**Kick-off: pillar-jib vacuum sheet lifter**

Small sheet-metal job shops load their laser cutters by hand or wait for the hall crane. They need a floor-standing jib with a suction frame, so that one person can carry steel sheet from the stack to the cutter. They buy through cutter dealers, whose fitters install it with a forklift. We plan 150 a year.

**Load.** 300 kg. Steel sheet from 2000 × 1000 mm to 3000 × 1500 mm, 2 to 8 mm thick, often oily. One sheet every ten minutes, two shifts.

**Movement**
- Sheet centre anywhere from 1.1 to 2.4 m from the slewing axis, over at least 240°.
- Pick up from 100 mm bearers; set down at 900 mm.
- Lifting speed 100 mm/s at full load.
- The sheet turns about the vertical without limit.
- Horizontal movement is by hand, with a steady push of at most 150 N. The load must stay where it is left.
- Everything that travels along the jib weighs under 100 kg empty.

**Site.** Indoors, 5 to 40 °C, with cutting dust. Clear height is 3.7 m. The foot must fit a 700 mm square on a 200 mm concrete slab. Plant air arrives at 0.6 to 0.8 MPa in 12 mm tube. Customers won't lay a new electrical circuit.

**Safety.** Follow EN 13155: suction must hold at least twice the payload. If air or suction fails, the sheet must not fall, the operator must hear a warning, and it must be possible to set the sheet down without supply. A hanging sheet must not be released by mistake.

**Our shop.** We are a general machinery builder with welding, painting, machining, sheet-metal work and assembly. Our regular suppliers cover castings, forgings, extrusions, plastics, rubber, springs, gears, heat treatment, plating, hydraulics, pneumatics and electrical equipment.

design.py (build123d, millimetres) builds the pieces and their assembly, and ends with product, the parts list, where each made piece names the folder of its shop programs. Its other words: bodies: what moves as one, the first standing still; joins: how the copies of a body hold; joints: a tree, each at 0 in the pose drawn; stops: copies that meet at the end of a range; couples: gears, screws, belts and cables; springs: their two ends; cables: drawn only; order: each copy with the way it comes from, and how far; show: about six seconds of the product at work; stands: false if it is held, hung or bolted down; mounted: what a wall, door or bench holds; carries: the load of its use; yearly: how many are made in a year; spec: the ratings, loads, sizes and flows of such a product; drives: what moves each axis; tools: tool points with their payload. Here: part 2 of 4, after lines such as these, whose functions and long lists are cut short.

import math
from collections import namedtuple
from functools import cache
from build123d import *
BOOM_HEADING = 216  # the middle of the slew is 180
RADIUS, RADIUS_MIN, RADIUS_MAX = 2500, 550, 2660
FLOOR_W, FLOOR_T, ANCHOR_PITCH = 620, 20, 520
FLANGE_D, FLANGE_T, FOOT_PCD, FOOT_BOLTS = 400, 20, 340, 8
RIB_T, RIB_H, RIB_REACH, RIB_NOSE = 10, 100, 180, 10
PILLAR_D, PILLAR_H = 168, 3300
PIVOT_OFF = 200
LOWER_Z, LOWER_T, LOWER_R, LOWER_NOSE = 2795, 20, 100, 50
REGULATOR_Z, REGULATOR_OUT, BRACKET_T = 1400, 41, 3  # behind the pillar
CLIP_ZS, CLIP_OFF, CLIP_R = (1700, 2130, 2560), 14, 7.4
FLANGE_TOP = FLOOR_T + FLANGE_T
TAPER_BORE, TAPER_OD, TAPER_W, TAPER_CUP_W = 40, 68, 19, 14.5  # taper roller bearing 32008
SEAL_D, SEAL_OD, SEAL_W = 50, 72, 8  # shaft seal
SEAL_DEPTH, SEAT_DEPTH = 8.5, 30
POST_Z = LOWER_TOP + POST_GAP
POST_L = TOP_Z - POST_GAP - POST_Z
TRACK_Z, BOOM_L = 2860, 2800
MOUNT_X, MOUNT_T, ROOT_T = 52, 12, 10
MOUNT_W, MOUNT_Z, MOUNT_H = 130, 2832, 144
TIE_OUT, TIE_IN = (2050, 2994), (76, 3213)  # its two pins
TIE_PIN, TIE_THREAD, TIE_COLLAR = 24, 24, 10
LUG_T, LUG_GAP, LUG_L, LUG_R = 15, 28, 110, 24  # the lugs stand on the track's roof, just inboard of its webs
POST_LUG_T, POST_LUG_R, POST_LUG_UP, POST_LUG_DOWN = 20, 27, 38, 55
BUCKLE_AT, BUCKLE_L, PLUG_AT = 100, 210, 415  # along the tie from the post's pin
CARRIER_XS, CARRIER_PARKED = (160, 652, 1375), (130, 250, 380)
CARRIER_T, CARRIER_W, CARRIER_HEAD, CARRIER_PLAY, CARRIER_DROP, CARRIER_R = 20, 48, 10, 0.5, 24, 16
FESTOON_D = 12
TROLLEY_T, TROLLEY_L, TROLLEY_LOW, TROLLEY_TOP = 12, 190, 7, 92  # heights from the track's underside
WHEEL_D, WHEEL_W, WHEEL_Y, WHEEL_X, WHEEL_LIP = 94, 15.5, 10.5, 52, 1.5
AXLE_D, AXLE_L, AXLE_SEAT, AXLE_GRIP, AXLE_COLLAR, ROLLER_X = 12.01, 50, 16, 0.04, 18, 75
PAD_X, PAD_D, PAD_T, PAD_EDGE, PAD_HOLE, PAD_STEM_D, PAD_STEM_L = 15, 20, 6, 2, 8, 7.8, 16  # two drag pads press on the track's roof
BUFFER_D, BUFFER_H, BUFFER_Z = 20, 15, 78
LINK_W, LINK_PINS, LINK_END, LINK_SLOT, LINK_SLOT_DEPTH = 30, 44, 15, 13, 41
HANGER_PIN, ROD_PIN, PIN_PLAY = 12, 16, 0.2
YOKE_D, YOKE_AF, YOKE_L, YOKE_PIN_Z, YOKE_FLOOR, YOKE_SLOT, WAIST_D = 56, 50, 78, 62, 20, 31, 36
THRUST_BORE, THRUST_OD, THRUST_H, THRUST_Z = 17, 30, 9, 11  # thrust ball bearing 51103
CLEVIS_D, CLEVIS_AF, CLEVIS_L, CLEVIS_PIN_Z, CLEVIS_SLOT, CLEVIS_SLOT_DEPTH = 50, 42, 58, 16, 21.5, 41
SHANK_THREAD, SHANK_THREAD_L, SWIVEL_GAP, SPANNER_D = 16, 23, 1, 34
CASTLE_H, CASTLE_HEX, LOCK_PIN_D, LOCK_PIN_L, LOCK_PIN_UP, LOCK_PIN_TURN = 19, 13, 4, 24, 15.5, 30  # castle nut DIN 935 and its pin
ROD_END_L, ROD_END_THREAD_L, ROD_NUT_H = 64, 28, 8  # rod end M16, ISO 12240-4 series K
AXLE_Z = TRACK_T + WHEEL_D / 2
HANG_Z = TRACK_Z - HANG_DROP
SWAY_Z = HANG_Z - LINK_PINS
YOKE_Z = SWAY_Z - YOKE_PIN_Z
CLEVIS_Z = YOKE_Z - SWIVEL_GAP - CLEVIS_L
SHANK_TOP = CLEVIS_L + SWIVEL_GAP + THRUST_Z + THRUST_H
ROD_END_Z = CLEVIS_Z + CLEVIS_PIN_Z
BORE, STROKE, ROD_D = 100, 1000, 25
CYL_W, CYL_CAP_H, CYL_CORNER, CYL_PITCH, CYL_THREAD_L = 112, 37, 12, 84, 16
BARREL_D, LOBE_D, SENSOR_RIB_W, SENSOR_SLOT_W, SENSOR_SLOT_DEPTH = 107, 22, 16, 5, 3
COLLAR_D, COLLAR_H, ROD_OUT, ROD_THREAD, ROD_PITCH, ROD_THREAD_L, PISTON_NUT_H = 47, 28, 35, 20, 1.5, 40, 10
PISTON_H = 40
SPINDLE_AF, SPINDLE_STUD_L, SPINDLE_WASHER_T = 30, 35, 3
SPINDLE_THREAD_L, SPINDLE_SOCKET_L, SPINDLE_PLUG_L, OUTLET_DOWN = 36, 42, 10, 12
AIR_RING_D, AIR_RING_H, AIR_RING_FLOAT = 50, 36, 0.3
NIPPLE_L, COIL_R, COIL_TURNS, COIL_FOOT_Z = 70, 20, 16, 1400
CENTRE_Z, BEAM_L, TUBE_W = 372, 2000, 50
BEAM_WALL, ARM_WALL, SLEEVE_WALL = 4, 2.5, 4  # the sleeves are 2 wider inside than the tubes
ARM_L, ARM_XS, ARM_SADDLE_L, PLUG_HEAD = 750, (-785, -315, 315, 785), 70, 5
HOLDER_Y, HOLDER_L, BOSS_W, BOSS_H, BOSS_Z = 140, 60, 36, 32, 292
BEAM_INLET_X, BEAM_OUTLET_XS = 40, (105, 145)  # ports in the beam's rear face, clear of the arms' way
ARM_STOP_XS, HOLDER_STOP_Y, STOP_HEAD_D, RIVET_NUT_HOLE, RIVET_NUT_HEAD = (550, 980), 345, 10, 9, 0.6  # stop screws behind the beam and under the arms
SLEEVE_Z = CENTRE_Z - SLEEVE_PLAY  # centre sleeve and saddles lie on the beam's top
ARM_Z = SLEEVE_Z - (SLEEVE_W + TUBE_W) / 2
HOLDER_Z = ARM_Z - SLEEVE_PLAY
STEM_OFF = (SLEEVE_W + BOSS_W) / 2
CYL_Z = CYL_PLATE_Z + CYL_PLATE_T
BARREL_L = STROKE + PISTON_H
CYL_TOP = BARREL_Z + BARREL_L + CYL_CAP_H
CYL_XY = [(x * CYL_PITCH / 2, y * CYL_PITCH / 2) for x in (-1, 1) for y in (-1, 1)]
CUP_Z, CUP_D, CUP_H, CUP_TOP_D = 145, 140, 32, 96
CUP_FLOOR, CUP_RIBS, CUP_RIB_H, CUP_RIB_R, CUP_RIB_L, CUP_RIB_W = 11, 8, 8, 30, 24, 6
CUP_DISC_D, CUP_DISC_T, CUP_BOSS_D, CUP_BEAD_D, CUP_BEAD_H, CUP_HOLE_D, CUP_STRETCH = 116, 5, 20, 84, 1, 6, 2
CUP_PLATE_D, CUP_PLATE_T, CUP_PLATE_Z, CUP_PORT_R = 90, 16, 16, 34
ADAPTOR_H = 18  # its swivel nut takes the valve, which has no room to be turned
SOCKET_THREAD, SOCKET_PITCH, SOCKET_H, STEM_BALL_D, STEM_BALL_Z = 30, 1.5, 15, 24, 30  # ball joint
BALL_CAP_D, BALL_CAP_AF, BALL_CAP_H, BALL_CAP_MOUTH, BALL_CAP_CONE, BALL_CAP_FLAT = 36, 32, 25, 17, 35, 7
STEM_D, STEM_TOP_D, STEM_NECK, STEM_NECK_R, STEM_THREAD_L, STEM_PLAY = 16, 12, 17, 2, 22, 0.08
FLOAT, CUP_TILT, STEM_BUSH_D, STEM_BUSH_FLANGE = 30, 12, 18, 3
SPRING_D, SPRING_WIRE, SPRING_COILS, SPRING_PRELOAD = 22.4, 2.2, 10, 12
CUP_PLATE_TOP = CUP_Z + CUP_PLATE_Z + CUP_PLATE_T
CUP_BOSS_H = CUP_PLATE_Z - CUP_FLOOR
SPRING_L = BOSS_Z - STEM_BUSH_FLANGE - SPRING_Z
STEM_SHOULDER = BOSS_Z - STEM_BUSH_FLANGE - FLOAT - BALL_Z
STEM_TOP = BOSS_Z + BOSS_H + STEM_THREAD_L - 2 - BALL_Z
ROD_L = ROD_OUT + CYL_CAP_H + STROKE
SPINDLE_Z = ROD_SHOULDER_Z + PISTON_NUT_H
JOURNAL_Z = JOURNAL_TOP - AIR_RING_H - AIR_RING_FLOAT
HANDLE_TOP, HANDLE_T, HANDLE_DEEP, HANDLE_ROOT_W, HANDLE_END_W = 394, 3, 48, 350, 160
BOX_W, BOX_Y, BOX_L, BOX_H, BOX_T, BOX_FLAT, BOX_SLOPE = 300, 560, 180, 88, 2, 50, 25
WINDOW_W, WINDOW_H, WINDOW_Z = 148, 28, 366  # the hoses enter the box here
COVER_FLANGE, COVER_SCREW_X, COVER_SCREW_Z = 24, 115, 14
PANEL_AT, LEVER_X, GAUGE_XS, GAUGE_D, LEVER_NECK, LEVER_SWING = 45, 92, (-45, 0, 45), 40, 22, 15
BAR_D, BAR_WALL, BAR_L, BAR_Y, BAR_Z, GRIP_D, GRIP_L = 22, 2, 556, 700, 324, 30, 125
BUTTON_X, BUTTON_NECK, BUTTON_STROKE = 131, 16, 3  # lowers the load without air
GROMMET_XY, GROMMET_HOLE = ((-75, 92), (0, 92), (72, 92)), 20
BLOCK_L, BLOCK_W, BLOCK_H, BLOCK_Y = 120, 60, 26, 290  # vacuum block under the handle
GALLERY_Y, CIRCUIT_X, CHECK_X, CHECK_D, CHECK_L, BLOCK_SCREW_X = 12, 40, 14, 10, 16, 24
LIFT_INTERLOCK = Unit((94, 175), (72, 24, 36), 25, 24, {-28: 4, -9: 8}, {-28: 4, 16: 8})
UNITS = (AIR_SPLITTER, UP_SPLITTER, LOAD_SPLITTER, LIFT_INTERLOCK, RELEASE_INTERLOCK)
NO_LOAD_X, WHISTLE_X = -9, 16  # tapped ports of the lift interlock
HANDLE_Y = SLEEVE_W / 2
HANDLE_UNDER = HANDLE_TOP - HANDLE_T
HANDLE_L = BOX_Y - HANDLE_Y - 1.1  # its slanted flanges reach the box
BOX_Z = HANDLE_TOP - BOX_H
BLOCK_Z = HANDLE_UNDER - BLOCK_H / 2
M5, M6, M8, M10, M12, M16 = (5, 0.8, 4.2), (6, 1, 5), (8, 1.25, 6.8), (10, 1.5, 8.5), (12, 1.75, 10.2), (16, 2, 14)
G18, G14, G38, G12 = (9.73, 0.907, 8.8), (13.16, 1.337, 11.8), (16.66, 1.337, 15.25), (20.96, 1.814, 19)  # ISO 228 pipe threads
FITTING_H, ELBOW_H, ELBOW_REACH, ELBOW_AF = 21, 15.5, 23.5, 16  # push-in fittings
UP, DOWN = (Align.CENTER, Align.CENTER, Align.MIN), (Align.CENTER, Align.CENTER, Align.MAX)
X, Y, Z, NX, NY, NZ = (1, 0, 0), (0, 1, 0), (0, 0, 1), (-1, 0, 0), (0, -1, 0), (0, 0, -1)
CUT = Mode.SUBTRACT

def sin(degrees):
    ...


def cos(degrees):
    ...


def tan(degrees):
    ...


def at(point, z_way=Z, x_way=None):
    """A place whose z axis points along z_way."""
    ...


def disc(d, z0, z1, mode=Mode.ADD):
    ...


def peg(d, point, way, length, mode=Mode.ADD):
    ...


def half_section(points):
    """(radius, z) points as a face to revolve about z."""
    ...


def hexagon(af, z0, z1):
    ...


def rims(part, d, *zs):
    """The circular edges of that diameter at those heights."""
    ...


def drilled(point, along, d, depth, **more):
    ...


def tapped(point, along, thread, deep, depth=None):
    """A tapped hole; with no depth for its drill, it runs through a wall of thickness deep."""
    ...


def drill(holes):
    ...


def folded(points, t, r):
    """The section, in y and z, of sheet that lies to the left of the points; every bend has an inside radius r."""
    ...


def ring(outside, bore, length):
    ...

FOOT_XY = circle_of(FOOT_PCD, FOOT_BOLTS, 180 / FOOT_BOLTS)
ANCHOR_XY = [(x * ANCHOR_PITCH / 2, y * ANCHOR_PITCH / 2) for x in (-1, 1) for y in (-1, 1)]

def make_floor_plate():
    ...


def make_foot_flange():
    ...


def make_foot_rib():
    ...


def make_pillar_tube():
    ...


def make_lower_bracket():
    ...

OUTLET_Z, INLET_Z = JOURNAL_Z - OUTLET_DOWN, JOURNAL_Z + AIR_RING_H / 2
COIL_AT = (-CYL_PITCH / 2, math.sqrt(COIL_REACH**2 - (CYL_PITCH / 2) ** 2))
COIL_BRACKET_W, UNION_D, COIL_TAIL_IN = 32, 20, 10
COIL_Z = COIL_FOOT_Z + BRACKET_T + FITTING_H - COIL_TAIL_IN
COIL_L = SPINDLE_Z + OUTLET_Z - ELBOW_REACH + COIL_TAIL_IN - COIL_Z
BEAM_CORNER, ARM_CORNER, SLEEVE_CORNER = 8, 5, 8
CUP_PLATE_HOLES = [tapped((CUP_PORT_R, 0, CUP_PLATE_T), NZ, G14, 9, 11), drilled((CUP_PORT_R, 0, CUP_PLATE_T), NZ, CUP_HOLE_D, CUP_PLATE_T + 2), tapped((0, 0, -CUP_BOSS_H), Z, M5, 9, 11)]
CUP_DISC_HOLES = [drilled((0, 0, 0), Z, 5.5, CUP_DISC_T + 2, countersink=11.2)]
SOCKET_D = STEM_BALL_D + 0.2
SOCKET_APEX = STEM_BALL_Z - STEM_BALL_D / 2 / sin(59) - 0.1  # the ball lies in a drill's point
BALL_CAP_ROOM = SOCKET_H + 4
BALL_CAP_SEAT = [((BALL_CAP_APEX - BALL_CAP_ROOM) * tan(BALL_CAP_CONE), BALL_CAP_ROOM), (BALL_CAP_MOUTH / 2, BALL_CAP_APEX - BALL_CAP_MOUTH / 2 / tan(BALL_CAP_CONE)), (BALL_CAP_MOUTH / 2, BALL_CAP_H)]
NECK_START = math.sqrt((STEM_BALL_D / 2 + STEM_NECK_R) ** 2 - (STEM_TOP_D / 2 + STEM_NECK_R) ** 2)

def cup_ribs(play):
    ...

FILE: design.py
def make_cup_seal():
    """Three lips, ribs that keep thin sheet from dishing, and a bead that the disc squeezes against the plate."""
    r, top, seat, bead, rim = CUP_D / 2, CUP_TOP_D / 2, (CUP_PLATE_D - CUP_STRETCH) / 2, CUP_BEAD_D / 2, CUP_DISC_D / 2
    pocket = [(0, CUP_FLOOR), (rim, CUP_FLOOR), (rim + 0.5, CUP_FLOOR - CUP_DISC_T)]
    lips = [(r - 10, 2), (r - 9, 2), (r - 8.5, 4.5), (r - 7.5, 4.5), (r - 6, 1), (r - 5, 1), (r - 4.5, 3), (r - 4, 3), (r - 1.5, 0)]
    outside = [(r, 0), (r, 1.5), (top, CUP_H - 4), (top - 0.5, CUP_H), (seat, CUP_H), (seat, CUP_PLATE_Z)]
    ridge = [(bead, CUP_PLATE_Z), (bead - 1, CUP_PLATE_Z + CUP_BEAD_H), (bead - 2, CUP_PLATE_Z + CUP_BEAD_H), (bead - 3, CUP_PLATE_Z)]
    channel = [(CUP_PORT_R + 4, CUP_PLATE_Z), (CUP_PORT_R + 3.5, CUP_PLATE_Z - 2), (CUP_PORT_R - 3.5, CUP_PLATE_Z - 2), (CUP_PORT_R - 4, CUP_PLATE_Z)]
    with BuildPart() as p:
        revolve(half_section([*pocket, *lips, *outside, *ridge, *channel, (0, CUP_PLATE_Z)]), Axis.Z)
        extrude(cup_ribs(0).moved(Pos(0, 0, CUP_FLOOR)), amount=CUP_RIB_H, dir=NZ)
        disc(CUP_BOSS_D + 0.6, CUP_FLOOR, CUP_PLATE_Z, CUT)
        with PolarLocations(CUP_PORT_R, 2):
            disc(CUP_HOLE_D, CUP_FLOOR, CUP_PLATE_Z, CUT)
    return p.part


def make_cup_disc():
    """It carries the seal out to the lips, so that the load can't roll them in, and is screwed hard on the plate's boss; the ribs reach through it."""
    with BuildPart() as p:
        disc(CUP_DISC_D, 0, CUP_DISC_T)
        extrude(cup_ribs(0.8), amount=CUP_DISC_T, dir=Z, mode=CUT)
        with PolarLocations(CUP_PORT_R, 2):
            disc(CUP_HOLE_D, 0, CUP_DISC_T, CUT)
        drill(CUP_DISC_HOLES)
    return p.part


def make_cup_plate():
    top = CUP_PLATE_T + SOCKET_H
    with BuildPart() as p:
        disc(CUP_BOSS_D, -CUP_BOSS_H, 0)
        disc(CUP_PLATE_D, 0, CUP_PLATE_T)
        disc(SOCKET_THREAD - 2.2, CUP_PLATE_T, CUP_PLATE_T + 3)
        disc(SOCKET_THREAD, CUP_PLATE_T + 3, top)
        chamfer(rims(p, SOCKET_THREAD, top) + rims(p, CUP_PLATE_D, 0), 1)
        revolve(half_section([(0, SOCKET_APEX), (SOCKET_D / 2, SOCKET_APEX + SOCKET_D / 2 / tan(59)), (SOCKET_D / 2, top), (0, top)]), Axis.Z, mode=CUT)
        drill(CUP_PLATE_HOLES)
    return p.part


def make_ball_cap():
    """The cup hangs on the stem's ball by this cone."""
    with BuildPart() as p:
        disc(BALL_CAP_D, 0, BALL_CAP_H)
        chamfer(rims(p, BALL_CAP_D, BALL_CAP_H), 1)
        revolve(half_section([(0, 0), (SOCKET_THREAD / 2, 0), (SOCKET_THREAD / 2, BALL_CAP_ROOM), *BALL_CAP_SEAT, (0, BALL_CAP_H)]), Axis.Z, mode=CUT)
        with Locations(*[(side * (BALL_CAP_AF + BALL_CAP_D) / 2, 0, BALL_CAP_H) for side in (1, -1)]):
            Box(BALL_CAP_D, BALL_CAP_D, BALL_CAP_FLAT, align=DOWN, mode=CUT)
    return p.part


def make_stem():
    ball, neck, body, top, cove = STEM_BALL_D / 2, STEM_TOP_D / 2, STEM_D / 2, (STEM_TOP_D - STEM_PLAY) / 2, STEM_NECK_R
    blend = Vector(neck + cove, NECK_START) * (ball / (ball + cove))
    with BuildPart() as p:
        with BuildSketch(Plane.XZ):
            with BuildLine():
                ThreePointArc((0, -ball), (ball, 0), blend)
                RadiusArc(blend, (neck, NECK_START), cove)
                Line((neck, NECK_START), (neck, STEM_NECK))
                RadiusArc((neck, STEM_NECK), (body, STEM_NECK + cove), cove)
                Polyline((body, STEM_NECK + cove), (body, STEM_SHOULDER), (top, STEM_SHOULDER), (top, STEM_TOP - 1.2), (top - 1.2, STEM_TOP), (0, STEM_TOP), (0, -ball))
            make_face()
        revolve(axis=Axis.Z)
    return p.part


def make_cup_spring():
    return ring(SPRING_D, SPRING_D - 2 * SPRING_WIRE, SPRING_L)


# ======== Handle and control box

HANDLE_TAPER = math.degrees(math.atan((HANDLE_ROOT_W - HANDLE_END_W) / 2 / HANDLE_L))
BLOCK_SCREW_XY = [(side * BLOCK_SCREW_X, BLOCK_Y) for side in (1, -1)]
UNIT_SCREW_XY = [(u.at[0] + side * u.screw_x, u.at[1]) for u in UNITS for side in (1, -1)]
HANDLE_OUTLINE = [(side * (w / 2 - 2 * HANDLE_T), y) for side, w, y in ((-1, HANDLE_ROOT_W, HANDLE_Y), (1, HANDLE_ROOT_W, HANDLE_Y), (1, HANDLE_END_W, HANDLE_Y + HANDLE_L), (-1, HANDLE_END_W, HANDLE_Y + HANDLE_L))]
BOX_SECTION = [(BOX_L, 0), (BOX_L, BOX_H - (BOX_L - BOX_FLAT) * tan(BOX_SLOPE)), (BOX_FLAT, BOX_H), (0, BOX_H), (0, 0)]
COVER_SECTION = [(BOX_T, COVER_FLANGE), (BOX_T, 0), (BOX_L - BOX_T, 0), (BOX_L - BOX_T, COVER_FLANGE - 2)]
COVER_W = BOX_W - 2 * BOX_T - 6
COVER_SCREWS = [((side * COVER_SCREW_X, y, COVER_SCREW_Z), way) for side in (1, -1) for y, way in ((0, Y), (BOX_L, NY))]
COVER_HOLES = [drilled(point, way, 6.4, 3 * BOX_T) for point, way in COVER_SCREWS]
PANEL = Location((0, BOX_FLAT + PANEL_AT, BOX_H - PANEL_AT * tan(BOX_SLOPE)), (-BOX_SLOPE, 0, 0))
BLOCK_HOLES = [
    *[h for y in (GALLERY_Y, -GALLERY_Y) for h in (
        drilled((BLOCK_L / 2, y, 0), NX, 6, BLOCK_L / 2), drilled((-BLOCK_L / 2, y, 0), X, 6, BLOCK_L / 2),
        *[drilled((side * BLOCK_L / 2, y, 0), (-side, 0, 0), CHECK_D - 0.2, BLOCK_L / 2 - CHECK_X, ream=CHECK_D) for side in (1, -1)])],
    *[drilled((side * CIRCUIT_X, BLOCK_W / 2, 0), NY, 6, BLOCK_W + 2) for side in (1, -1)],
    drilled((0, BLOCK_W / 2, 0), NY, 6, BLOCK_W / 2 - GALLERY_Y),
    *[tapped((side * BLOCK_L / 2, y, 0), (-side, 0, 0), G14, 10.2, 13) for y in (GALLERY_Y, -GALLERY_Y) for side in (1, -1)],
    *[tapped((side * CIRCUIT_X, -BLOCK_W / 2, 0), Y, G14, 8.5, 11) for side in (1, -1)],
    *[tapped((side * CIRCUIT_X, BLOCK_W / 2, 0), NY, G18, 8, 10) for side in (1, -1)],
    tapped((0, BLOCK_W / 2, 0), NY, G14, 8.5, 11),
    tapped((0, -GALLERY_Y, -BLOCK_H / 2), Z, G14, 8.5, 11),
    *[tapped((side * CIRCUIT_X, GALLERY_Y, -BLOCK_H / 2), Z, G18, 8, 10) for side in (1, -1)],
    *[tapped((side * BLOCK_SCREW_X, 0, BLOCK_H / 2), NZ, M5, 11, 14) for side in (1, -1)],
]


def make_handle_arm():
    """A tapered channel; its web's underside lies on z = 0."""
    t, drop = HANDLE_T, HANDLE_DEEP - HANDLE_T
    with BuildPart() as p:
        with BuildSketch():
            Polygon(*HANDLE_OUTLINE, align=None)
            with Locations(*GROMMET_XY):
                Circle(GROMMET_HOLE / 2, mode=CUT)
            with Locations(*BLOCK_SCREW_XY, *UNIT_SCREW_XY):
                Circle(2.75, mode=CUT)
        extrude(amount=t)
        along = Vector(-sin(HANDLE_TAPER), cos(HANDLE_TAPER))
        with BuildSketch(Plane(origin=HANDLE_OUTLINE[1], x_dir=(along.Y, -along.X, 0), z_dir=-along)):
            with BuildLine():
                RadiusArc((0, t), (2 * t, -t), 2 * t)
                Polyline((2 * t, -t), (2 * t, -drop), (t, -drop), (t, -t))
                RadiusArc((t, -t), (0, 0), -t)
                Line((0, 0), (0, t))
            make_face()
        flange = extrude(amount=HANDLE_L / cos(HANDLE_TAPER), dir=along, mode=Mode.PRIVATE)
        add([flange, flange.mirror(Plane.YZ)])
    return p.part


def make_box_shell():
    with BuildPart() as p:
        extrude(folded(BOX_SECTION, BOX_T, BOX_T), amount=BOX_W / 2, both=True)
        with BuildSketch(Plane.XZ):
            with Locations((0, WINDOW_Z - BOX_Z)):
                SlotOverall(WINDOW_W, WINDOW_H)
        extrude(amount=-BOX_T, mode=CUT)
        with Locations(PANEL):
            for x, d in [(side * LEVER_X, LEVER_NECK) for side in (1, -1)] + [(x, GAUGE_D) for x in GAUGE_XS] + [(BUTTON_X, BUTTON_NECK)]:
                peg(d + 0.5, (x, 0, 1), NZ, BOX_T + 2, CUT)
        for point, way in COVER_SCREWS:
            peg(5.5, point, way, BOX_T, CUT)
    return p.part


def make_box_side():
    with BuildPart() as p:
        with BuildSketch() as outline:
            Polygon(*[(y, z) for y, z in BOX_SECTION[:-1]], (0, 0), align=None)
            offset(amount=-BOX_T, kind=Kind.INTERSECTION)
            with Locations((BOX_T, 0)):
                Rectangle(BOX_L - 2 * BOX_T, BOX_T, align=(Align.MIN, Align.MIN))
            fillet([v for v in outline.vertices() if v.Y > 2 * BOX_T], BOX_T)
            with Locations((BAR_Y - BOX_Y, BAR_Z - BOX_Z)):
                Circle(BAR_D / 2 + 0.15, mode=CUT)
        extrude(amount=BOX_T)
    return p.part


def make_box_cover():
    with BuildPart() as p:
        extrude(folded(COVER_SECTION, BOX_T, BOX_T), amount=COVER_W / 2, both=True)
        drill(COVER_HOLES)
    return p.part


def make_handle_bar():
    return ring(BAR_D, BAR_D - 2 * BAR_WALL, BAR_L)


def make_vacuum_block():
    """The rear gallery is the ejector's, the front one brings release air; a check valve leads from each to either circuit."""
    with BuildPart() as p:
        Box(BLOCK_L, BLOCK_W, BLOCK_H)
        drill(BLOCK_HOLES)
    return p.part


# ======== Standard parts and bought units

HEX = {8: (13, 5.3), 10: (16, 6.4), 12: (18, 7.5), 16: (24, 10), 20: (30, 12.5), 24: (36, 15), 30: (46, 18.7)}
WASHER = {6: (6.4, 12, 1.6), 10: (10.5, 20, 2), 12: (13, 24, 2.5), 16: (17, 30, 3), 20: (21, 37, 3), 24: (25, 44, 4), 30: (31, 56, 4)}


def crowned_hexagon(af, z0, z1):
    with BuildPart() as p:
        hexagon(af, z0, z1)
        revolve(half_section([(0, z0), (af / 2, z0), (0.6 * af, z0 + 0.06 * af), (0.6 * af, z1 - 0.06 * af), (af / 2, z1), (0, z1)]), Axis.Z, mode=Mode.INTERSECT)
    return p.part


@cache
def hex_bolt(d, length):
    with BuildPart() as p:
        add(crowned_hexagon(HEX[d][0], 0, HEX[d][1]))
        disc(d, -length, 0)
    return p.part


@cache
def cap_screw(d, length):
    head, key = {6: (10, 5), 10: (16, 8)}[d]
    with BuildPart() as p:
        disc(head, 0, d)
        disc(d, -length, 0)
        with BuildSketch(Plane.XY.offset(d)):
            RegularPolygon(key / 2, 6, major_radius=False)
        extrude(amount=-0.55 * d, mode=CUT)
    return p.part


@cache
def button_screw(d, length):
    head, high, key = {5: (9.5, 2.75, 3), 6: (10.5, 3.3, 4)}[d]
    with BuildPart() as p:
        revolve(half_section([(0, -length), (d / 2, -length), (d / 2, 0), (head / 2, 0), (head / 2, 0.2 * high), (0.4 * head, 0.65 * high), (0.25 * head, high), (0, high)]), Axis.Z)
        with BuildSketch(Plane.XY.offset(high)):
            RegularPolygon(key / 2, 6, major_radius=False)
        extrude(amount=-0.6 * high, mode=CUT)
    return p.part


def make_cup_screw():
    with BuildPart() as p:
        revolve(half_section([(0, -12), (2.5, -12), (2.5, -3.1), (5.6, 0), (0, 0)]), Axis.Z)
        with BuildSketch():
            RegularPolygon(1.5, 6, major_radius=False)
        extrude(amount=-2, mode=CUT)
    return p.part


def make_set_screw():
    with BuildPart() as p:
        disc(8, -12, 0)
        with BuildSketch():
            RegularPolygon(2, 6, major_radius=False)
        extrude(amount=-3, mode=CUT)
    return p.part


@cache
def nut(d, high, af=None, collar=0):
    with BuildPart() as p:
        add(crowned_hexagon(af or HEX[d][0], 0, high))
        if collar:
            disc(0.92 * HEX[d][0], high, high + collar)
        disc(d, 0, high + collar, CUT)
    return p.part


@cache
def washer(d):
    bore, outside, t = WASHER[d]
    return ring(outside, bore, t)


def stud(d, z0, z1):
    with BuildPart() as p:
        disc(d, z0, z1)
        chamfer(p.edges().filter_by(GeomType.CIRCLE), 0.07 * d)
    return p.part


def make_castle_nut():
    with BuildPart() as p:
        add(nut(SHANK_THREAD, CASTLE_HEX, collar=CASTLE_H - CASTLE_HEX))
        with Locations(*[Rot(0, 0, turn) * Pos(0, 0, CASTLE_HEX) for turn in (0, 60, 120)]):
            Box(LOCK_PIN_L, LOCK_PIN_D + 0.5, CASTLE_H, align=UP, mode=CUT)
    return p.part


def make_spring_pin():
    with BuildPart() as p:
        with Locations((0, 0, -LOCK_PIN_L / 2)):
            Cylinder(LOCK_PIN_D / 2, LOCK_PIN_L)
            chamfer(p.edges().filter_by(GeomType.CIRCLE), 0.75, 0.4)
            Cylinder(LOCK_PIN_D / 2 - 0.8, LOCK_PIN_L, mode=CUT)
        with Locations((0, -LOCK_PIN_D / 2, -LOCK_PIN_L / 2)):
            Box(0.48, LOCK_PIN_D, LOCK_PIN_L, mode=CUT)
    return p.part


def make_rivet_nut():
    with BuildPart() as p:
        disc(9.9, 0, RIVET_NUT_HEAD)
        disc(RIVET_NUT_HOLE, -18, 0)
        disc(6, -16, RIVET_NUT_HEAD, CUT)
        disc(7.2, -4.5, RIVET_NUT_HEAD, CUT)
    return p.part


def make_clinch_nut():
    with BuildPart() as p:
        disc(8.7, 0, 2)
        disc(6.4, -0.9, 0)
        disc(5, -0.9, 2, CUT)
    return p.part


def shaft_circlip(groove, t, lug_high, back, hole, lug_wide, gap):
    """DIN 471, as it lies in its groove."""
    inner, across = groove / 2, (gap + lug_wide) / 2
    with BuildPart() as p:
        with BuildSketch() as flat:
            with Locations((0, 0.2 * back)):
                Circle(inner + 0.8 * back)
            with Locations((-across, -0.6 * inner), (across, -0.6 * inner)):
                Rectangle(lug_wide, inner + lug_high, align=(Align.CENTER, Align.MAX))
            Circle(inner + lug_high, mode=Mode.INTERSECT)
            Circle(inner, mode=CUT)
            Rectangle(gap, inner + 2 * lug_high, align=(Align.CENTER, Align.MAX), mode=CUT)
            fillet(flat.vertices(), 0.15 * back)
            down = math.sqrt((inner + lug_high - hole) ** 2 - across**2)
            with Locations((-across, -down), (across, -down)):
                Circle(hole / 2, mode=CUT)
        extrude(amount=t)
    return p.part


def bore_circlip(groove, t, lug_high, back, hole, gap):
    """DIN 472, as it lies in its groove."""
    outer, across = groove / 2, gap / 2 + hole
    reach = outer - lug_high + hole
    turn = math.degrees(math.asin(across / reach))
    with BuildPart() as p:
        with BuildSketch() as flat:
            Circle(outer + back)
            with Locations((0, -0.2 * back)):
                Circle(outer - 0.8 * back, mode=CUT)
            with Locations(Rot(0, 0, turn) * Pos(-gap / 4, -outer)):
                Rectangle(2 * hole + gap / 2, 2 * lug_high)
            mirror(about=Plane.YZ)
            Circle(outer, mode=Mode.INTERSECT)
            Rectangle(gap, 2 * outer, align=(Align.CENTER, Align.MAX), mode=CUT)
            fillet(flat.vertices(), 0.2 * back)
            with Locations(*[(side * across, -reach * cos(turn)) for side in (-1, 1)]):
                Circle(hole / 2, mode=CUT)
        extrude(amount=t)
    return p.part


def o_ring(bore, cord):
    with BuildPart() as p:
        Torus((bore + cord) / 2, cord / 2)
    return p.part


def make_shaft_seal():
    r, h, w = SEAL_D / 2, (SEAL_OD - SEAL_D) / 2, SEAL_W
    case = [(0.93, 0), (1, 0.1), (1, 0.9), (0.93, 1), (0.76, 1), (0.72, 0.95), (0.72, 0.28)]
    lip = [(0.3, 0.28), (0.3, 0.56), (0.42, 0.66), (0.36, 0.88), (0.23, 0.95), (0, 0.72), (0.205, 0.28), (0.22, 0)]
    with BuildPart() as p:
        revolve(half_section([(r + a * h, b * w) for a, b in case] + [(r + a * w, b * w) for a, b in lip]), Axis.Z)
    return p.part


TAPER_ANGLE, TAPER_LEAN, TAPER_APEX, TAPER_SLANT, TAPER_ROLLERS = 13.856, 12.358, -114.3, 126.16, 22  # the 32008's raceways


def make_taper_cup():
    with BuildPart() as p:
        disc(TAPER_OD, 0, TAPER_CUP_W)
        fillet(rims(p, TAPER_OD, 0), 1)
        Cone(0.04 - TAPER_APEX * tan(TAPER_ANGLE), 0.04 + (TAPER_CUP_W - TAPER_APEX) * tan(TAPER_ANGLE), TAPER_CUP_W, align=UP, mode=CUT)
    return p.part


def make_taper_cone():
    half, long = TAPER_ANGLE - TAPER_LEAN, 0.68 * TAPER_W
    low, high = 0.13 * TAPER_W, 0.81 * TAPER_W
    r_low, r_high = [(z - TAPER_APEX) * tan(TAPER_LEAN - half) + 0.05 for z in (low, high)]
    with BuildPart() as p:
        with Locations(*[Rot(0, 0, 360 * k / TAPER_ROLLERS) * Pos(0, 0, TAPER_APEX) * Rot(0, TAPER_LEAN, 0) * Pos(0, 0, TAPER_SLANT) for k in range(TAPER_ROLLERS)]):
            Cone((TAPER_SLANT - long / 2) * tan(half), (TAPER_SLANT + long / 2) * tan(half), long)
        revolve(half_section([(TAPER_BORE / 2, 0), (r_low + 0.8, 0), (r_low + 0.8, low), (r_low, low), (r_high, high), (r_high + 2.3, high), (r_high + 2.3, TAPER_W), (TAPER_BORE / 2 + 1, TAPER_W), (TAPER_BORE / 2, TAPER_W - 1)]), Axis.Z)
    return p.part


def bearing_outer(outside, inner_d, wide):
    """The outer ring with its balls and seals, which stand back from the inner ring's faces."""
    with BuildPart() as p:
        disc(outside, 0, wide)
        disc(inner_d + 0.1, 0, wide, CUT)
        for z in (0, wide - 0.3):
            disc(0.84 * outside, z, z + 0.3, CUT)
    return p.part


THRUST_BALL, THRUST_BALLS, THRUST_R = 4.762, 13, (THRUST_BORE + THRUST_OD) / 4


def thrust_washer(bore, outside):
    with BuildPart() as p:
        disc(outside, 0, (THRUST_H - 0.55 * THRUST_BALL) / 2)
        disc(bore, 0, THRUST_H, CUT)
        fillet(p.edges().filter_by(GeomType.CIRCLE).group_by(Axis.Z)[0], 0.3)
        with Locations((0, 0, THRUST_H / 2 + 0.02 * THRUST_BALL - 0.02)):
            Torus(THRUST_R, 0.52 * THRUST_BALL, mode=CUT)
    return p.part


def make_thrust_balls():
    with BuildPart() as p:
        Cylinder(THRUST_R + 0.58 * THRUST_BALL, 0.35 * THRUST_BALL)
        Cylinder(THRUST_R - 0.58 * THRUST_BALL, THRUST_H, mode=CUT)
        with PolarLocations(THRUST_R, THRUST_BALLS):
            Sphere(THRUST_BALL / 2)
    return p.part


ROD_END_BALL = 28.58


def make_rod_end():
    with BuildPart() as p:
        peg(38, (0, -7.5, 0), Y, 15)
        fillet(p.edges().filter_by(GeomType.CIRCLE), 2.25)
        disc(22, -ROD_END_L, -16.6)
        hexagon(22, -ROD_END_L, 8 - ROD_END_L)
        disc(M16[0], -ROD_END_L, ROD_END_THREAD_L - ROD_END_L, CUT)
        for side in (1, -1):
            peg(31.4, (0, side * 7.5, 0), (0, -side, 0), 0.75, CUT)
        Sphere(ROD_END_BALL / 2 + 0.03, mode=CUT)
    return p.part


def make_rod_end_ball():
    with BuildPart() as p:
        Sphere(ROD_END_BALL / 2)
        Box(40, 21, 40, mode=Mode.INTERSECT)
        peg(ROD_PIN, (0, -13, 0), Y, 26, CUT)
    return p.part


PORT_Z = CYL_CAP_H / 2


def make_barrel():
    """An extrusion with a lobe at each corner for the caps' screws, and a sensor slot in each side."""
    with BuildPart() as p:
        with BuildSketch() as section:
            Circle(BARREL_D / 2)
            with Locations(*CYL_XY):
                Circle(LOBE_D / 2)
            fillet([v for v in section.vertices() if abs(math.hypot(v.X, v.Y) - BARREL_D / 2) < 0.01 and min(abs(v.X), abs(v.Y)) > 1], 8)
            with PolarLocations(CYL_W / 2 - 1, 4):
                Rectangle(LOBE_D, SENSOR_RIB_W, align=(Align.MAX, Align.CENTER))
                Rectangle(SENSOR_SLOT_DEPTH, SENSOR_SLOT_W, align=(Align.MAX, Align.CENTER), mode=CUT)
            Circle(BORE / 2, mode=CUT)
        extrude(amount=BARREL_L)
    return p.part


def make_bottom_cap():
    """Its outer face lies on z = 0; port and cushion screw are on +y."""
    with BuildPart() as p:
        with BuildSketch():
            RectangleRounded(CYL_W, CYL_W, CYL_CORNER)
        extrude(amount=CYL_CAP_H)
        with Locations(*CYL_XY):
            disc(M10[0], 0, CYL_THREAD_L, CUT)
        peg(G12[0], (0, CYL_W / 2, PORT_Z), NY, 13, CUT)
        peg(14, (0, CYL_W / 2, PORT_Z), NY, 27, CUT)
        peg(10, (0, CYL_W / 2 - 20, PORT_Z), Z, PORT_Z, CUT)
        peg(9, (-26, CYL_W / 2, PORT_Z), NY, 2, CUT)
    return p.part


def make_top_cap():
    with BuildPart() as p:
        add(make_bottom_cap())
        disc(COLLAR_D, -COLLAR_H, 0)
        chamfer(rims(p, COLLAR_D, -COLLAR_H), 2)
        disc(ROD_D + 0.1, -COLLAR_H, CYL_CAP_H, CUT)
    return p.part


def make_piston_rod():
    """With its piston; the shoulder under the thread lies on z = 0."""
    with BuildPart() as p:
        disc(BORE - 0.1, -ROD_L - PISTON_H, -ROD_L)
        disc(ROD_D, -ROD_L, 0)
        disc(ROD_THREAD, 0, ROD_THREAD_L)
        chamfer(rims(p, ROD_THREAD, ROD_THREAD_L), 1)
        with Locations(*[(side * (22 + ROD_D) / 2, 0, 0) for side in (1, -1)]):
            Box(ROD_D, ROD_D, ROD_OUT - COLLAR_H, align=DOWN, mode=CUT)
    return p.part


def make_turnbuckle_body():
    with BuildPart() as p:
        with BuildSketch(Plane.XZ):
            RectangleRounded(50, BUCKLE_L - 30, 14, align=(Align.CENTER, Align.MIN))
        extrude(amount=9, both=True)
        with Locations((0, 0, 21)):
            Box(30, 20, BUCKLE_L - 72, align=UP, mode=CUT)
        for z in (-15, BUCKLE_L - 51):
            disc(38, z, z + 36)
        disc(TIE_THREAD, -15, BUCKLE_L, CUT)
    return p.part


def make_turnbuckle_jaw():
    wide = LUG_GAP + 2 * LUG_T
    with BuildPart() as p:
        with BuildSketch(Plane.XZ):
            with Locations((0, 14)):
                SlotOverall(78, 50, rotation=90)
            Circle((TIE_PIN + PIN_PLAY) / 2, mode=CUT)
        extrude(amount=wide / 2, both=True)
        with Locations((0, 0, 32)):
            Box(60, POST_LUG_T + 1, 60, align=DOWN, mode=CUT)
        disc(TIE_THREAD, 44, BUCKLE_AT + 70)
    return p.part


def make_grease_nipple():
    with BuildPart() as p:
        revolve(half_section([(1.25, -5.5), (3, -5.5), (3, 3), (2.45, 4.4), (2.45, 5.8), (3.25, 6.8), (3.25, 7.9), (1.6, 10.5), (0, 10.5), (0, 3), (1.25, 3)]), Axis.Z)
        with BuildSketch():
            RegularPolygon(3.5, 6, major_radius=False, rotation=30)
        extrude(amount=3)
    return p.part


def make_buffer():
    with BuildPart() as p:
        disc(BUFFER_D, 0, BUFFER_H)
        fillet(rims(p, BUFFER_D, BUFFER_H), 2)
        disc(6, -12, 0)
    return p.part


def make_stem_bush():
    with BuildPart() as p:
        disc(STEM_BUSH_D + 0.05, -9, 0)
        disc(24, 0, STEM_BUSH_FLANGE)
        disc(STEM_TOP_D, -9, STEM_BUSH_FLANGE, CUT)
        chamfer(rims(p, STEM_BUSH_D + 0.05, -9), 0.4)
    return p.part


def make_tube_plug():
    inside = TUBE_W - 2 * ARM_WALL
    with BuildPart() as p:
        with BuildSketch():
            RectangleRounded(TUBE_W, TUBE_W, ARM_CORNER)
        extrude(amount=PLUG_HEAD)
        fillet(p.faces().sort_by(Axis.Z)[-1].edges(), 2)
        for z0, high, w in ((-17, 17, inside - 2.4), *[(-4 * k, 1, inside + 0.08) for k in range(1, 5)]):
            with BuildSketch(Plane.XY.offset(z0)):
                RectangleRounded(w, w, ARM_CORNER - ARM_WALL)
                Rectangle(inside - 6, inside - 6, mode=CUT)
            extrude(amount=high)
    return p.part


KNOB_STUD = 60


def make_star_knob():
    with BuildPart() as p:
        with BuildSketch(Plane.XY.offset(12)):
            Circle(20)
            with PolarLocations(23, 7):
                Circle(6.5, mode=CUT)
        extrude(amount=13)
        disc(18, 0, 12)
        disc(8, -KNOB_STUD, 0)
    return p.part


def make_grip():
    with BuildPart() as p:
        disc(GRIP_D, 0, GRIP_L)
        fillet(rims(p, GRIP_D, GRIP_L), 4)
        disc(BAR_D - 0.7, 0, GRIP_L - 4, CUT)
    return p.part


def make_grommet():
    with BuildPart() as p:
        for z in (0, -HANDLE_T - 2):
            disc(GROMMET_HOLE + 5, z, z + 2)
        fillet(p.edges().filter_by(GeomType.CIRCLE), 0.8)
        disc(GROMMET_HOLE, -HANDLE_T, 0)
        disc(GROMMET_HOLE - 5, -HANDLE_T - 2, 2, CUT)
    return p.part


def make_edge_grommet():
    with BuildPart() as p:
        for z, high, over in ((-1.5, 1.5, 4), (0, BOX_T, 0), (BOX_T, 1.5, 4)):
            with BuildSketch(Plane.XY.offset(z)):
                SlotOverall(WINDOW_W + over, WINDOW_H + over)
                SlotOverall(WINDOW_W - 3, WINDOW_H - 3, mode=CUT)
            extrude(amount=high)
    return p.part


def make_hose_clip():
    with BuildPart() as p:
        with BuildSketch(Plane.XZ):
            with Locations((-CLIP_OFF, CLIP_R)):
                Circle(CLIP_R)
            with Locations((-CLIP_OFF, 0)):
                Rectangle(CLIP_OFF + 6, 2.4, align=(Align.MIN, Align.MIN))
            with Locations((-CLIP_OFF, CLIP_R)):
                Circle(FESTOON_D / 2 + 0.1, mode=CUT)
        extrude(amount=6, both=True)
        disc(5.3, 0, 3, CUT)
    return p.part


def push_in(tube, point, way, length):
    """A push-in socket whose mouth lies that far from the point."""
    point, way = Vector(point), Vector(way)
    peg(tube + 6, point, way, length - 2.5)
    peg(tube + 4, point, way, length)
    peg(tube + 0.2, point + way * length, -way, min(14, length), CUT)


def spigot(thread, af, high):
    """A hexagon on z = 0 with its pipe thread below."""
    disc(thread[0], -STUD_L[thread], 0)
    hexagon(af, 0, high)


STUD_L = {G18: 6, G14: 7, G38: 8, G12: 10}


@cache
def straight_fitting(thread, af, tube, high=FITTING_H):
    with BuildPart() as p:
        spigot(thread, af, 5.5)
        push_in(tube, (0, 0, 0), Z, high)
        disc(tube - 2, -STUD_L[thread], high, CUT)
    return p.part


@cache
def elbow(thread, af, tube, ways=(X,)):
    """Its head swivels on the stud; with two ways it is a tee."""
    with BuildPart() as p:
        spigot(thread, af, 5.5)
        disc(tube + 6, 0, ELBOW_H)
        with Locations((0, 0, ELBOW_H)):
            Sphere(tube / 2 + 3.3)
        for way in ways:
            push_in(tube, (0, 0, ELBOW_H), way, ELBOW_REACH)
        for way in ways:
            peg(tube - 2.4, (-way[0], 0, ELBOW_H), way, ELBOW_REACH, CUT)
        disc(tube - 3, -STUD_L[thread], ELBOW_H, CUT)
    return p.part


def extension(length):
    """G1/4, male below and female above."""
    with BuildPart() as p:
        spigot(G14, 17, length)
        disc(G14[0], length - 10, length, CUT)
        disc(8, -STUD_L[G14], length, CUT)
    return p.part


def make_swivel_adaptor():
    with BuildPart() as p:
        add(extension(ADAPTOR_H))
        with Locations((0, 0, 5)):  # the neck on which its nut turns
            Cylinder(11, 2, align=UP, mode=CUT)
        disc(13, 5, 7)
        disc(8, 5, 7, CUT)
    return p.part


def make_bulkhead_union():
    """Through a plate under z = 0, held by a nut; it joins the coil to the hose down the barrel."""
    with BuildPart() as p:
        disc(UNION_D, -FITTING_H + 2.5, 0)
        hexagon(22, 0, 5.5)
        for way in (Z, NZ):
            push_in(10, (0, 0, 0), way, FITTING_H)
        disc(8, -FITTING_H, FITTING_H, CUT)
    return p.part


def make_coil_hose():
    """Recoil hose; its tails stand in the bulkhead union and the coil elbow."""
    tail, lead = 16, 40
    wound = COIL_L - 2 * (tail + lead)
    with BuildPart() as p:
        with BuildLine() as path:
            turns = Helix(wound / (COIL_TURNS - 1), wound, COIL_R, center=(0, 0, tail + lead))
            foot, head = Line((0, 0, 0), (0, 0, tail)), Line((0, 0, COIL_L - tail), (0, 0, COIL_L))
            Spline(foot @ 1, turns @ 0, tangents=(foot % 1, turns % 0))
            Spline(turns @ 1, head @ 0, tangents=(turns % 1, head % 0))
        with BuildSketch():
            Circle(5)
        sweep(path=path.line)
    return p.part


VALVE_MALE, VALVE_FEMALE, VALVE_H = 12, 21, 27  # from a ball valve's stem to its shoulders, and to the top of its handle


def ball_valve_body(thread, af):
    """The air runs along x, the stem along z."""
    with BuildPart() as p:
        peg(thread[0], (-VALVE_MALE, 0, 0), NX, 9)
        peg(af - 1, (-VALVE_MALE, 0, 0), X, VALVE_MALE + VALVE_FEMALE)
        for x, wide in ((-VALVE_MALE, 5), (VALVE_FEMALE - 11, 11)):
            with BuildSketch(Plane.YZ.offset(x)):
                RegularPolygon(af / 2, 6, major_radius=False)
            extrude(amount=wide)
        disc(10, 0, 0.62 * VALVE_H)
        peg(8, (-30, 0, 0), X, 60, CUT)
        peg(thread[0], (VALVE_FEMALE, 0, 0), NX, 9, CUT)
        Sphere(5.75, mode=CUT)
        disc(5.2, 0, VALVE_H, CUT)
    return p.part


def make_ball_valve_handle():
    low = 0.62 * VALVE_H + 0.3
    with BuildPart() as p:
        Sphere(5.6)
        disc(5, 0, low + 1)
        peg(8, (-8, 0, 0), X, 16, CUT)
        with BuildSketch(Plane.XY.offset(low)):
            Circle(5)
            SlotOverall(24, 5.5)
        extrude(amount=VALVE_H - low)
        fillet(p.faces().sort_by(Axis.Z)[-1].edges(), 0.8)
    return p.part


def make_filter_regulator():
    """The air runs toward -x; knob above, self-draining bowl below, gauge on +y."""
    with BuildPart() as p:
        Box(53, 53, 40)
        fillet(p.edges().filter_by(Axis.Z), 6)
        revolve(half_section([(0, -128), (5, -128), (5, -116), (15, -114), (23, -102), (23, -20), (18, 20), (18, 34), (16.5, 34), (16, 68), (13, 71), (0, 71)]), Axis.Z)
        peg(13, (0, 26, 0), Y, 8)
        peg(42, (0, 34, 0), Y, 22)
        peg(36, (0, 54, 0), Y, 2, CUT)
        for side in (1, -1):
            peg(G38[0], (side * 26.5, 0, 0), (-side, 0, 0), 11, CUT)
        peg(8, (-27, 0, 0), X, 54, CUT)
    return p.part


SIGNAL_H, BANJO_H, PILOT_H, BANJO_REACH = 15, 30, 46, 30


def make_load_holding_valve():
    """It screws into the upper port; toward +x lie the load line, tapped on the cylinder's side of the check, the 8 mm tube and the pilot."""
    with BuildPart() as p:
        spigot(G12, 24, 9)
        disc(25, 9, PILOT_H + 6)
        disc(9, PILOT_H + 6, PILOT_H + 16)
        for tube, z in ((4, SIGNAL_H), (8, BANJO_H), (4, PILOT_H)):
            push_in(tube, (0, 0, z), X, BANJO_REACH)
        disc(9, -STUD_L[G12], BANJO_H + 4, CUT)
        peg(6, (0, 0, BANJO_H), X, BANJO_REACH, CUT)
        peg(2.5, (0, 0, SIGNAL_H), X, BANJO_REACH, CUT)
    return p.part


def make_breather():
    """It vents the room under the piston."""
    with BuildPart() as p:
        spigot(G12, 24, 6)
        disc(20, 6, 18)
        disc(12, -STUD_L[G12], 16, CUT)
        peg(8, (0, -11, 11), Y, 22, CUT)
    return p.part


PORT_XS, PORT_OUT, PORT_DOWN, LEVER_PIVOT = (-15, 0, 15), 32, 24, 4


def lever_valve(*tubes):
    """5/3 hand valve with a socket for each tube; the panel's face lies on z = 0."""
    with BuildPart() as p:
        with Locations((0, 0, -BOX_T)):
            Box(46, 44, 34, align=DOWN)
        fillet(p.edges().filter_by(Axis.Z), 2)
        disc(LEVER_NECK, -BOX_T, 12)
        for x, tube in zip(PORT_XS, tubes):
            push_in(tube, (x, 0, -PORT_DOWN), NY, PORT_OUT)
        for x in (-11, 11):  # exhaust silencers
            peg(9, (x, 22, -12), Y, 6)
        with Locations((0, 0, LEVER_PIVOT)):
            Sphere(5.55, mode=CUT)
        with BuildSketch(Plane((0, 0, LEVER_PIVOT), x_dir=Y, z_dir=X)):  # the lever's gate
            foot = 3 / cos(LEVER_SWING)
            Polygon((-foot, 0), (foot, 0), (foot + 9 * tan(LEVER_SWING), 9), (-foot - 9 * tan(LEVER_SWING), 9), align=None)
        extrude(amount=3.1, both=True, mode=CUT)
    return p.part


def make_valve_lever():
    with BuildPart() as p:
        Sphere(5.5)
        revolve(half_section([(0, 0), (3, 0), (3, 22), (5, 24), (8, 58), (7, 64), (4, 67), (0, 67)]), Axis.Z)
    return p.part

def make_lowering_valve():
    """Push-button bleed valve; the panel's face lies on z = 0."""
    with BuildPart() as p:
        with Locations((0, 0, -BOX_T)):
            Box(22, 30, 30, align=DOWN)
        fillet(p.edges().filter_by(Axis.Z), 2)
        disc(BUTTON_NECK, -BOX_T, 8)
        push_in(4, (0, 0, -PORT_DOWN), NY, PORT_OUT)
        peg(9, (0, 15, -12), Y, 6)  # exhaust throttle
        disc(12.2, -BUTTON_STROKE, 2, CUT)
        disc(10.1, 2, 8, CUT)
    return p.part


def make_lowering_button():
    with BuildPart() as p:
        disc(12, 0, 2)
        disc(10, 2, 12)
        fillet(rims(p, 10, 12), 1)
    return p.part


GAUGE_PORT_DOWN, GAUGE_PORT_OUT = 32, 18


def make_gauge_case():
    with BuildPart() as p:
        disc(GAUGE_D, -24, 0)
        disc(GAUGE_D + 4, 0, 5)
        fillet(rims(p, GAUGE_D + 4, 5), 1.5)
        disc(GAUGE_D - 2, 1, 5, CUT)
        disc(13, -GAUGE_PORT_DOWN - 7, -24)
        push_in(6, (0, 0, -GAUGE_PORT_DOWN), NY, GAUGE_PORT_OUT)
    return p.part


def gauge_dial(ticks):
    with BuildPart() as p:
        with BuildSketch(Plane.XY.offset(1)):
            Circle(GAUGE_D / 2 - 1)
            with PolarLocations(15.5, ticks, 135, 270, endpoint=True):
                Rectangle(3.5, 0.7, mode=CUT)
            Circle(1, mode=CUT)
        extrude(amount=0.5)
    return p.part


def make_gauge_pointer():
    with BuildPart() as p:
        with BuildSketch(Plane.XY.offset(1.5)):
            Circle(2)
            Polygon((-1, 5), (-0.2, -13), (0.2, -13), (1, 5), align=None)
        extrude(amount=0.6)
        disc(2, 1, 1.5)
    return p.part


EJECTOR_L, FILTER_L, NO_LOAD_L, SWITCH_H, SWITCH_REACH, SOCKET_L = 84, 66, 52, 25, 24, 15


def make_ejector():
    """Its suction port screws into the block; air enters at the far end and leaves by the silencer on +x."""
    with BuildPart() as p:
        spigot(G14, 17, 8)
        disc(22, 8, EJECTOR_L - 20)
        push_in(8, (0, 0, EJECTOR_L - 20), Z, 20)
        peg(12, (0, 0, 36), X, 15)
        peg(18, (15, 0, 36), X, 28)
        revolve(half_section([(0, -7), (3.5, -7), (3.5, 42), (1, 50), (2.5, 58), (2.5, EJECTOR_L), (0, EJECTOR_L)]), Axis.Z, mode=CUT)
    return p.part


def make_vacuum_filter():
    with BuildPart() as p:
        spigot(G14, 17, 6)
        disc(23, 6, FILTER_L - 18)
        chamfer(rims(p, 23, 6, FILTER_L - 18), 1.2)
        push_in(8, (0, 0, FILTER_L - 18), Z, 18)
        disc(6, -7, FILTER_L, CUT)
    return p.part


def make_check_cartridge():
    with BuildPart() as p:
        revolve(half_section([(2.5, 0), (CHECK_D / 2 - 1.2, 0), (CHECK_D / 2 + 0.045, 0.8), (CHECK_D / 2 + 0.045, CHECK_L), (3.2, CHECK_L), (3.2, 6), (2.5, 4)]), Axis.Z)
    return p.part


def make_screw_plug():
    with BuildPart() as p:
        disc(G14[0], -8, 0)
        disc(18, 0, 3)
        with BuildSketch(Plane.XY.offset(3)):
            RegularPolygon(3, 6, major_radius=False)
        extrude(amount=-6, mode=CUT)
    return p.part


def make_taper_plug():
    with BuildPart() as p:
        disc(G14[0], -SPINDLE_PLUG_L, 0)
        with BuildSketch():
            RegularPolygon(3.5, 6, major_radius=False)
        extrude(amount=-5, mode=CUT)
    return p.part


def make_vacuum_switch():
    """It passes pilot air from one socket to the other while its stud sees enough vacuum."""
    with BuildPart() as p:
        spigot(G18, 14, 6)
        disc(20, 6, 34)
        disc(8, 34, 40)
        for way in (X, NX):
            push_in(4, (0, 0, SWITCH_H), way, SWITCH_REACH)
        disc(4, -STUD_L[G18], 10, CUT)
    return p.part


def make_release_regulator():
    with BuildPart() as p:
        spigot(G14, ELBOW_AF, 5.5)
        disc(18, 5.5, 36)
        disc(8, 36, 44)
        push_in(8, (0, 0, ELBOW_H), X, ELBOW_REACH)
        disc(5, -STUD_L[G14], ELBOW_H + 4, CUT)
        peg(5.6, (0, 0, ELBOW_H), X, ELBOW_REACH, CUT)
    return p.part


def make_no_load_regulator():
    with BuildPart() as p:
        spigot(G14, 17, 6)
        disc(17, 6, NO_LOAD_L - 16)
        peg(12, (0, 0, 25), X, 22)
        push_in(8, (0, 0, NO_LOAD_L - 16), Z, 16)
        disc(5, -STUD_L[G14], NO_LOAD_L, CUT)
    return p.part


def make_whistle():
    with BuildPart() as p:
        spigot(G18, 13, 6)
        disc(14, 6, 36)
        disc(5, -STUD_L[G18], 33, CUT)
        peg(5, (0, 0, 22), X, 8, CUT)
    return p.part


def deck_unit(u):
    """It hangs under z = 0 on two M5 screws; its front sockets point toward -y."""
    with BuildPart() as p:
        Box(*u.body, align=DOWN)
        fillet(p.edges().filter_by(Axis.Z), 2)
        for way, sockets in ((-1, u.front), (1, u.rear)):
            for x, tube in sockets.items():
                push_in(tube, (x, way * u.body[1] / 2, -u.down), (0, way, 0), SOCKET_L)
        for side in (1, -1):
            peg(M5[0], (side * u.screw_x, 0, 0), NZ, 12, CUT)
    return p.part


INTERLOCK_PORTS = [(size, Vector(x, way * LIFT_INTERLOCK.body[1] / 2, -LIFT_INTERLOCK.down), Vector(0, way, 0)) for size, x, way in ((G14, NO_LOAD_X, 1), (G18, WHISTLE_X, -1))]


def make_lift_interlock():
    with BuildPart() as p:
        add(deck_unit(LIFT_INTERLOCK))
        for size, mouth, out in INTERLOCK_PORTS:
            peg(size[0], mouth, -out, 10, CUT)
    return p.part


# ======== Places

PIVOT = Pos(-PIVOT_OFF, 0, 0)
BOOM = PIVOT * Rot(0, 0, BOOM_HEADING)
TROLLEY = BOOM * Pos(RADIUS, 0, 0)
HEAD = Pos(TROLLEY.position)
TIE = BOOM * at((TIE_IN[0], 0, TIE_IN[1]), (TIE_OUT[0] - TIE_IN[0], 0, TIE_OUT[1] - TIE_IN[1]), (TIE_OUT[1] - TIE_IN[1], 0, TIE_IN[0] - TIE_OUT[0]))
OUTWARD, ACROSS = (cos(BOOM_HEADING), sin(BOOM_HEADING), 0), (-sin(BOOM_HEADING), cos(BOOM_HEADING), 0)
INWARD, BACK = tuple(-v for v in OUTWARD), tuple(-v for v in ACROSS)
FLIP = Rot(0, 180, 0)
SIDES = (1, -1)
REGULATOR = Pos(0, PILLAR_D / 2 + REGULATOR_OUT, REGULATOR_Z)
SHUT_OFF = REGULATOR * at((26.5 + VALVE_MALE, 0, 0), Y, X)
OUTLET = REGULATOR * at((-26.5, 0, 0), NX, Z)
CLIPS = [at((0, PILLAR_D / 2, z), Y, X) for z in CLIP_ZS]
POST_ENDS = [BOOM * Pos(0, 0, POST_Z), BOOM * Pos(0, 0, POST_Z + POST_L) * FLIP]
SLEW_SEALS = [POST_ENDS[0] * Pos(0, 0, SEAL_DEPTH - SEAL_W), POST_ENDS[1] * Pos(0, 0, SEAL_DEPTH) * FLIP]  # both lips point up, so air and old grease leave at the top
MOUNT = BOOM * at((MOUNT_X, 0, MOUNT_Z), X, Y)
TIE_PINS = [BOOM * at((x, LUG_GAP / 2 + LUG_T, z), Y, X) for x, z in (TIE_IN, TIE_OUT)]
CARRIERS = [BOOM * at((x - CARRIER_T / 2, 0, TRACK_Z), X, Y) for x in CARRIER_XS]
WHEELS = [TROLLEY * at((x * WHEEL_X, 0, TRACK_Z + AXLE_Z), (0, y, 0), X) for x in SIDES for y in SIDES]
PADS = [TROLLEY * Pos(x * PAD_X, 0, TRACK_Z) for x in SIDES]
ROLLERS = [TROLLEY * Pos(x * ROLLER_X, 0, TRACK_Z + TROLLEY_LOW) * FLIP for x in SIDES]
HANG_PIN = TROLLEY * at((0, LINK_W / 2, HANG_Z), Y, X)
SWAY_PIN = TROLLEY * at((YOKE_AF / 2, 0, SWAY_Z), X, Y)
ROD_END = HEAD * Pos(0, 0, ROD_END_Z)
ROD_END_PIN = ROD_END * at((0, -CLEVIS_AF / 2, 0), NY, X)
THRUST = TROLLEY * Pos(0, 0, YOKE_Z + THRUST_Z)
CLEVIS = HEAD * at((0, 0, CLEVIS_Z), Z, Y)
SWIVEL_NUT = CLEVIS * Pos(0, 0, SHANK_TOP) * Rot(0, 0, LOCK_PIN_TURN)
SPINDLE = HEAD * at((0, 0, SPINDLE_Z), Z, (COIL_AT[1], -COIL_AT[0], 0))
AIR_RING = HEAD * at((0, 0, SPINDLE_Z + JOURNAL_Z), Z, INWARD)
NIPPLES = [AIR_RING * at((AIR_RING_D / 2, 0, AIR_RING_H / 2), X, NZ), SPINDLE * at((0, SPINDLE_AF / 2, OUTLET_Z), Y, NZ)]
FESTOON_END, COIL_TOP = [nipple * Pos(0, 0, NIPPLE_L) for nipple in NIPPLES]
COIL_FOOT = HEAD * Pos(*COIL_AT, COIL_FOOT_Z + BRACKET_T)
COIL = HEAD * Pos(*COIL_AT, COIL_Z)
CYL_CAPS = [HEAD * Pos(0, 0, CYL_Z), HEAD * Pos(0, 0, CYL_TOP) * FLIP]
CYL_PORTS = [HEAD * at((0, CYL_W / 2, z), Y, NZ) for z in (CYL_Z + PORT_Z, CYL_TOP - PORT_Z)]
BEAM, SLEEVE = HEAD * Pos(0, 0, CENTRE_Z), HEAD * Pos(0, 0, SLEEVE_Z)
ARMS = [HEAD * Pos(x, 0, ARM_Z) * Rot(0, 0, 90) for x in ARM_XS]
SADDLE_SIDES = [BEAM * at((x, 0, 0), (0, side, 0)) for x in ARM_XS for side in SIDES]
HOLDER_AT = [(x, y, 1 if x > 0 else -1) for x in ARM_XS for y in (-HOLDER_Y, HOLDER_Y)]
HOLDERS = [HEAD * Pos(x, y, HOLDER_Z) * Rot(0, 0, 90) for x, y, _ in HOLDER_AT]
CUPS = [HEAD * Pos(x + side * STEM_OFF, y, 0) * Rot(0, 0, 90 - 90 * side) for x, y, side in HOLDER_AT]
CUP_PORT = Pos(CUP_PORT_R, 0, CUP_PLATE_TOP)
CUP_VALVE = CUP_PORT * at((0, 0, ADAPTOR_H + VALVE_MALE), Y, Z)
CUP_FITTINGS = [at((cup * CUP_VALVE * Pos(VALVE_FEMALE, 0, 0)).position, Z, (side * sin(20), -cos(20), 0)) for cup, (_, _, side) in zip(CUPS, HOLDER_AT)]
ARM_STOPS = [BEAM * at((side * x, TUBE_W / 2, 0), Y, X) for side in SIDES for x in ARM_STOP_XS]
HOLDER_STOPS = [HEAD * at((x, math.copysign(HOLDER_STOP_Y, y), ARM_Z - TUBE_W / 2), NZ) for x, y, _ in HOLDER_AT]
BEAM_OUTLETS = [BEAM * at((side * x, TUBE_W / 2, 0), Y, X) for side in SIDES for x in BEAM_OUTLET_XS]
BEAM_INLETS = [BEAM * at((side * BEAM_INLET_X, TUBE_W / 2, 0), Y, X) for side in SIDES]
BOX = HEAD * Pos(0, BOX_Y, BOX_Z)
LEVER_VALVES = [BOX * PANEL * Pos(side * LEVER_X, 0, 0) for side in SIDES]
BUTTON = BOX * PANEL * Pos(BUTTON_X, 0, 0)
GAUGES = [BOX * PANEL * Pos(x, 0, 0) for x in GAUGE_XS]
BLOCK = HEAD * Pos(0, BLOCK_Y, BLOCK_Z)
EJECTOR = BLOCK * at((0, BLOCK_W / 2, 0), Y, NZ)
FILTERS = [BLOCK * at((side * CIRCUIT_X, -BLOCK_W / 2, 0), NY, X) for side in SIDES]
GAUGE_TAPS = [BLOCK * at((side * CIRCUIT_X, BLOCK_W / 2, 0), Y, X) for side in SIDES]
RELEASE = BLOCK * at((0, -GALLERY_Y, -BLOCK_H / 2), NZ, (-cos(25), -sin(25), 0))
SWITCHES = [BLOCK * at((side * CIRCUIT_X, GALLERY_Y, -BLOCK_H / 2), NZ, X) for side in SIDES]
GALLERY_ENDS = [BLOCK * at((side * BLOCK_L / 2, y, 0), (side, 0, 0), Y) for y in (GALLERY_Y, -GALLERY_Y) for side in SIDES]
DECK = HEAD * Pos(0, 0, HANDLE_UNDER)
NO_LOAD, WHISTLE = [DECK * Pos(*LIFT_INTERLOCK.at) * at(mouth, out, NZ) for _, mouth, out in INTERLOCK_PORTS]


def copies(piece, places, then=Location()):
    return [place * then * piece for place in places]


def lift(z):
    return Pos(0, 0, z)


def behind(grip, d=None):
    """From a bolt's head to the far face of what it grips, or of the washer there."""
    return lift(-grip - (WASHER[d][2] if d else 0)) * FLIP


if __name__ == "__main__":
    assembly = Compound(children=[
        Location() * make_floor_plate(),  # Floor plate-1
        *copies(stud(20, 0, FLOOR_T + 27), [Pos(x, y, 0) for x, y in ANCHOR_XY]),  # Anchor
        *copies(washer(20), [Pos(x, y, FLOOR_T) for x, y in ANCHOR_XY]),  # Anchor washer
        *copies(nut(20, 18), [Pos(x, y, FLOOR_T + 3) for x, y in ANCHOR_XY]),  # Anchor nut
        lift(FLOOR_T) * make_foot_flange(),  # Foot flange-1
        *copies(washer(16), [Pos(x, y, FLANGE_TOP) for x, y in FOOT_XY]),  # Foot washer
        *copies(hex_bolt(16, 40), [Pos(x, y, FLANGE_TOP + 3) for x, y in FOOT_XY]),  # Foot bolt
        *copies(make_foot_rib(), [Rot(0, 0, 360 * k / FOOT_BOLTS) for k in range(FOOT_BOLTS)], at((PILLAR_D / 2, RIB_T / 2, FLANGE_TOP), NY, X)),  # Foot rib
        lift(FLANGE_TOP) * make_pillar_tube(),  # Pillar tube-1
        PIVOT * lift(LOWER_Z) * make_lower_bracket(),  # Lower bracket-1
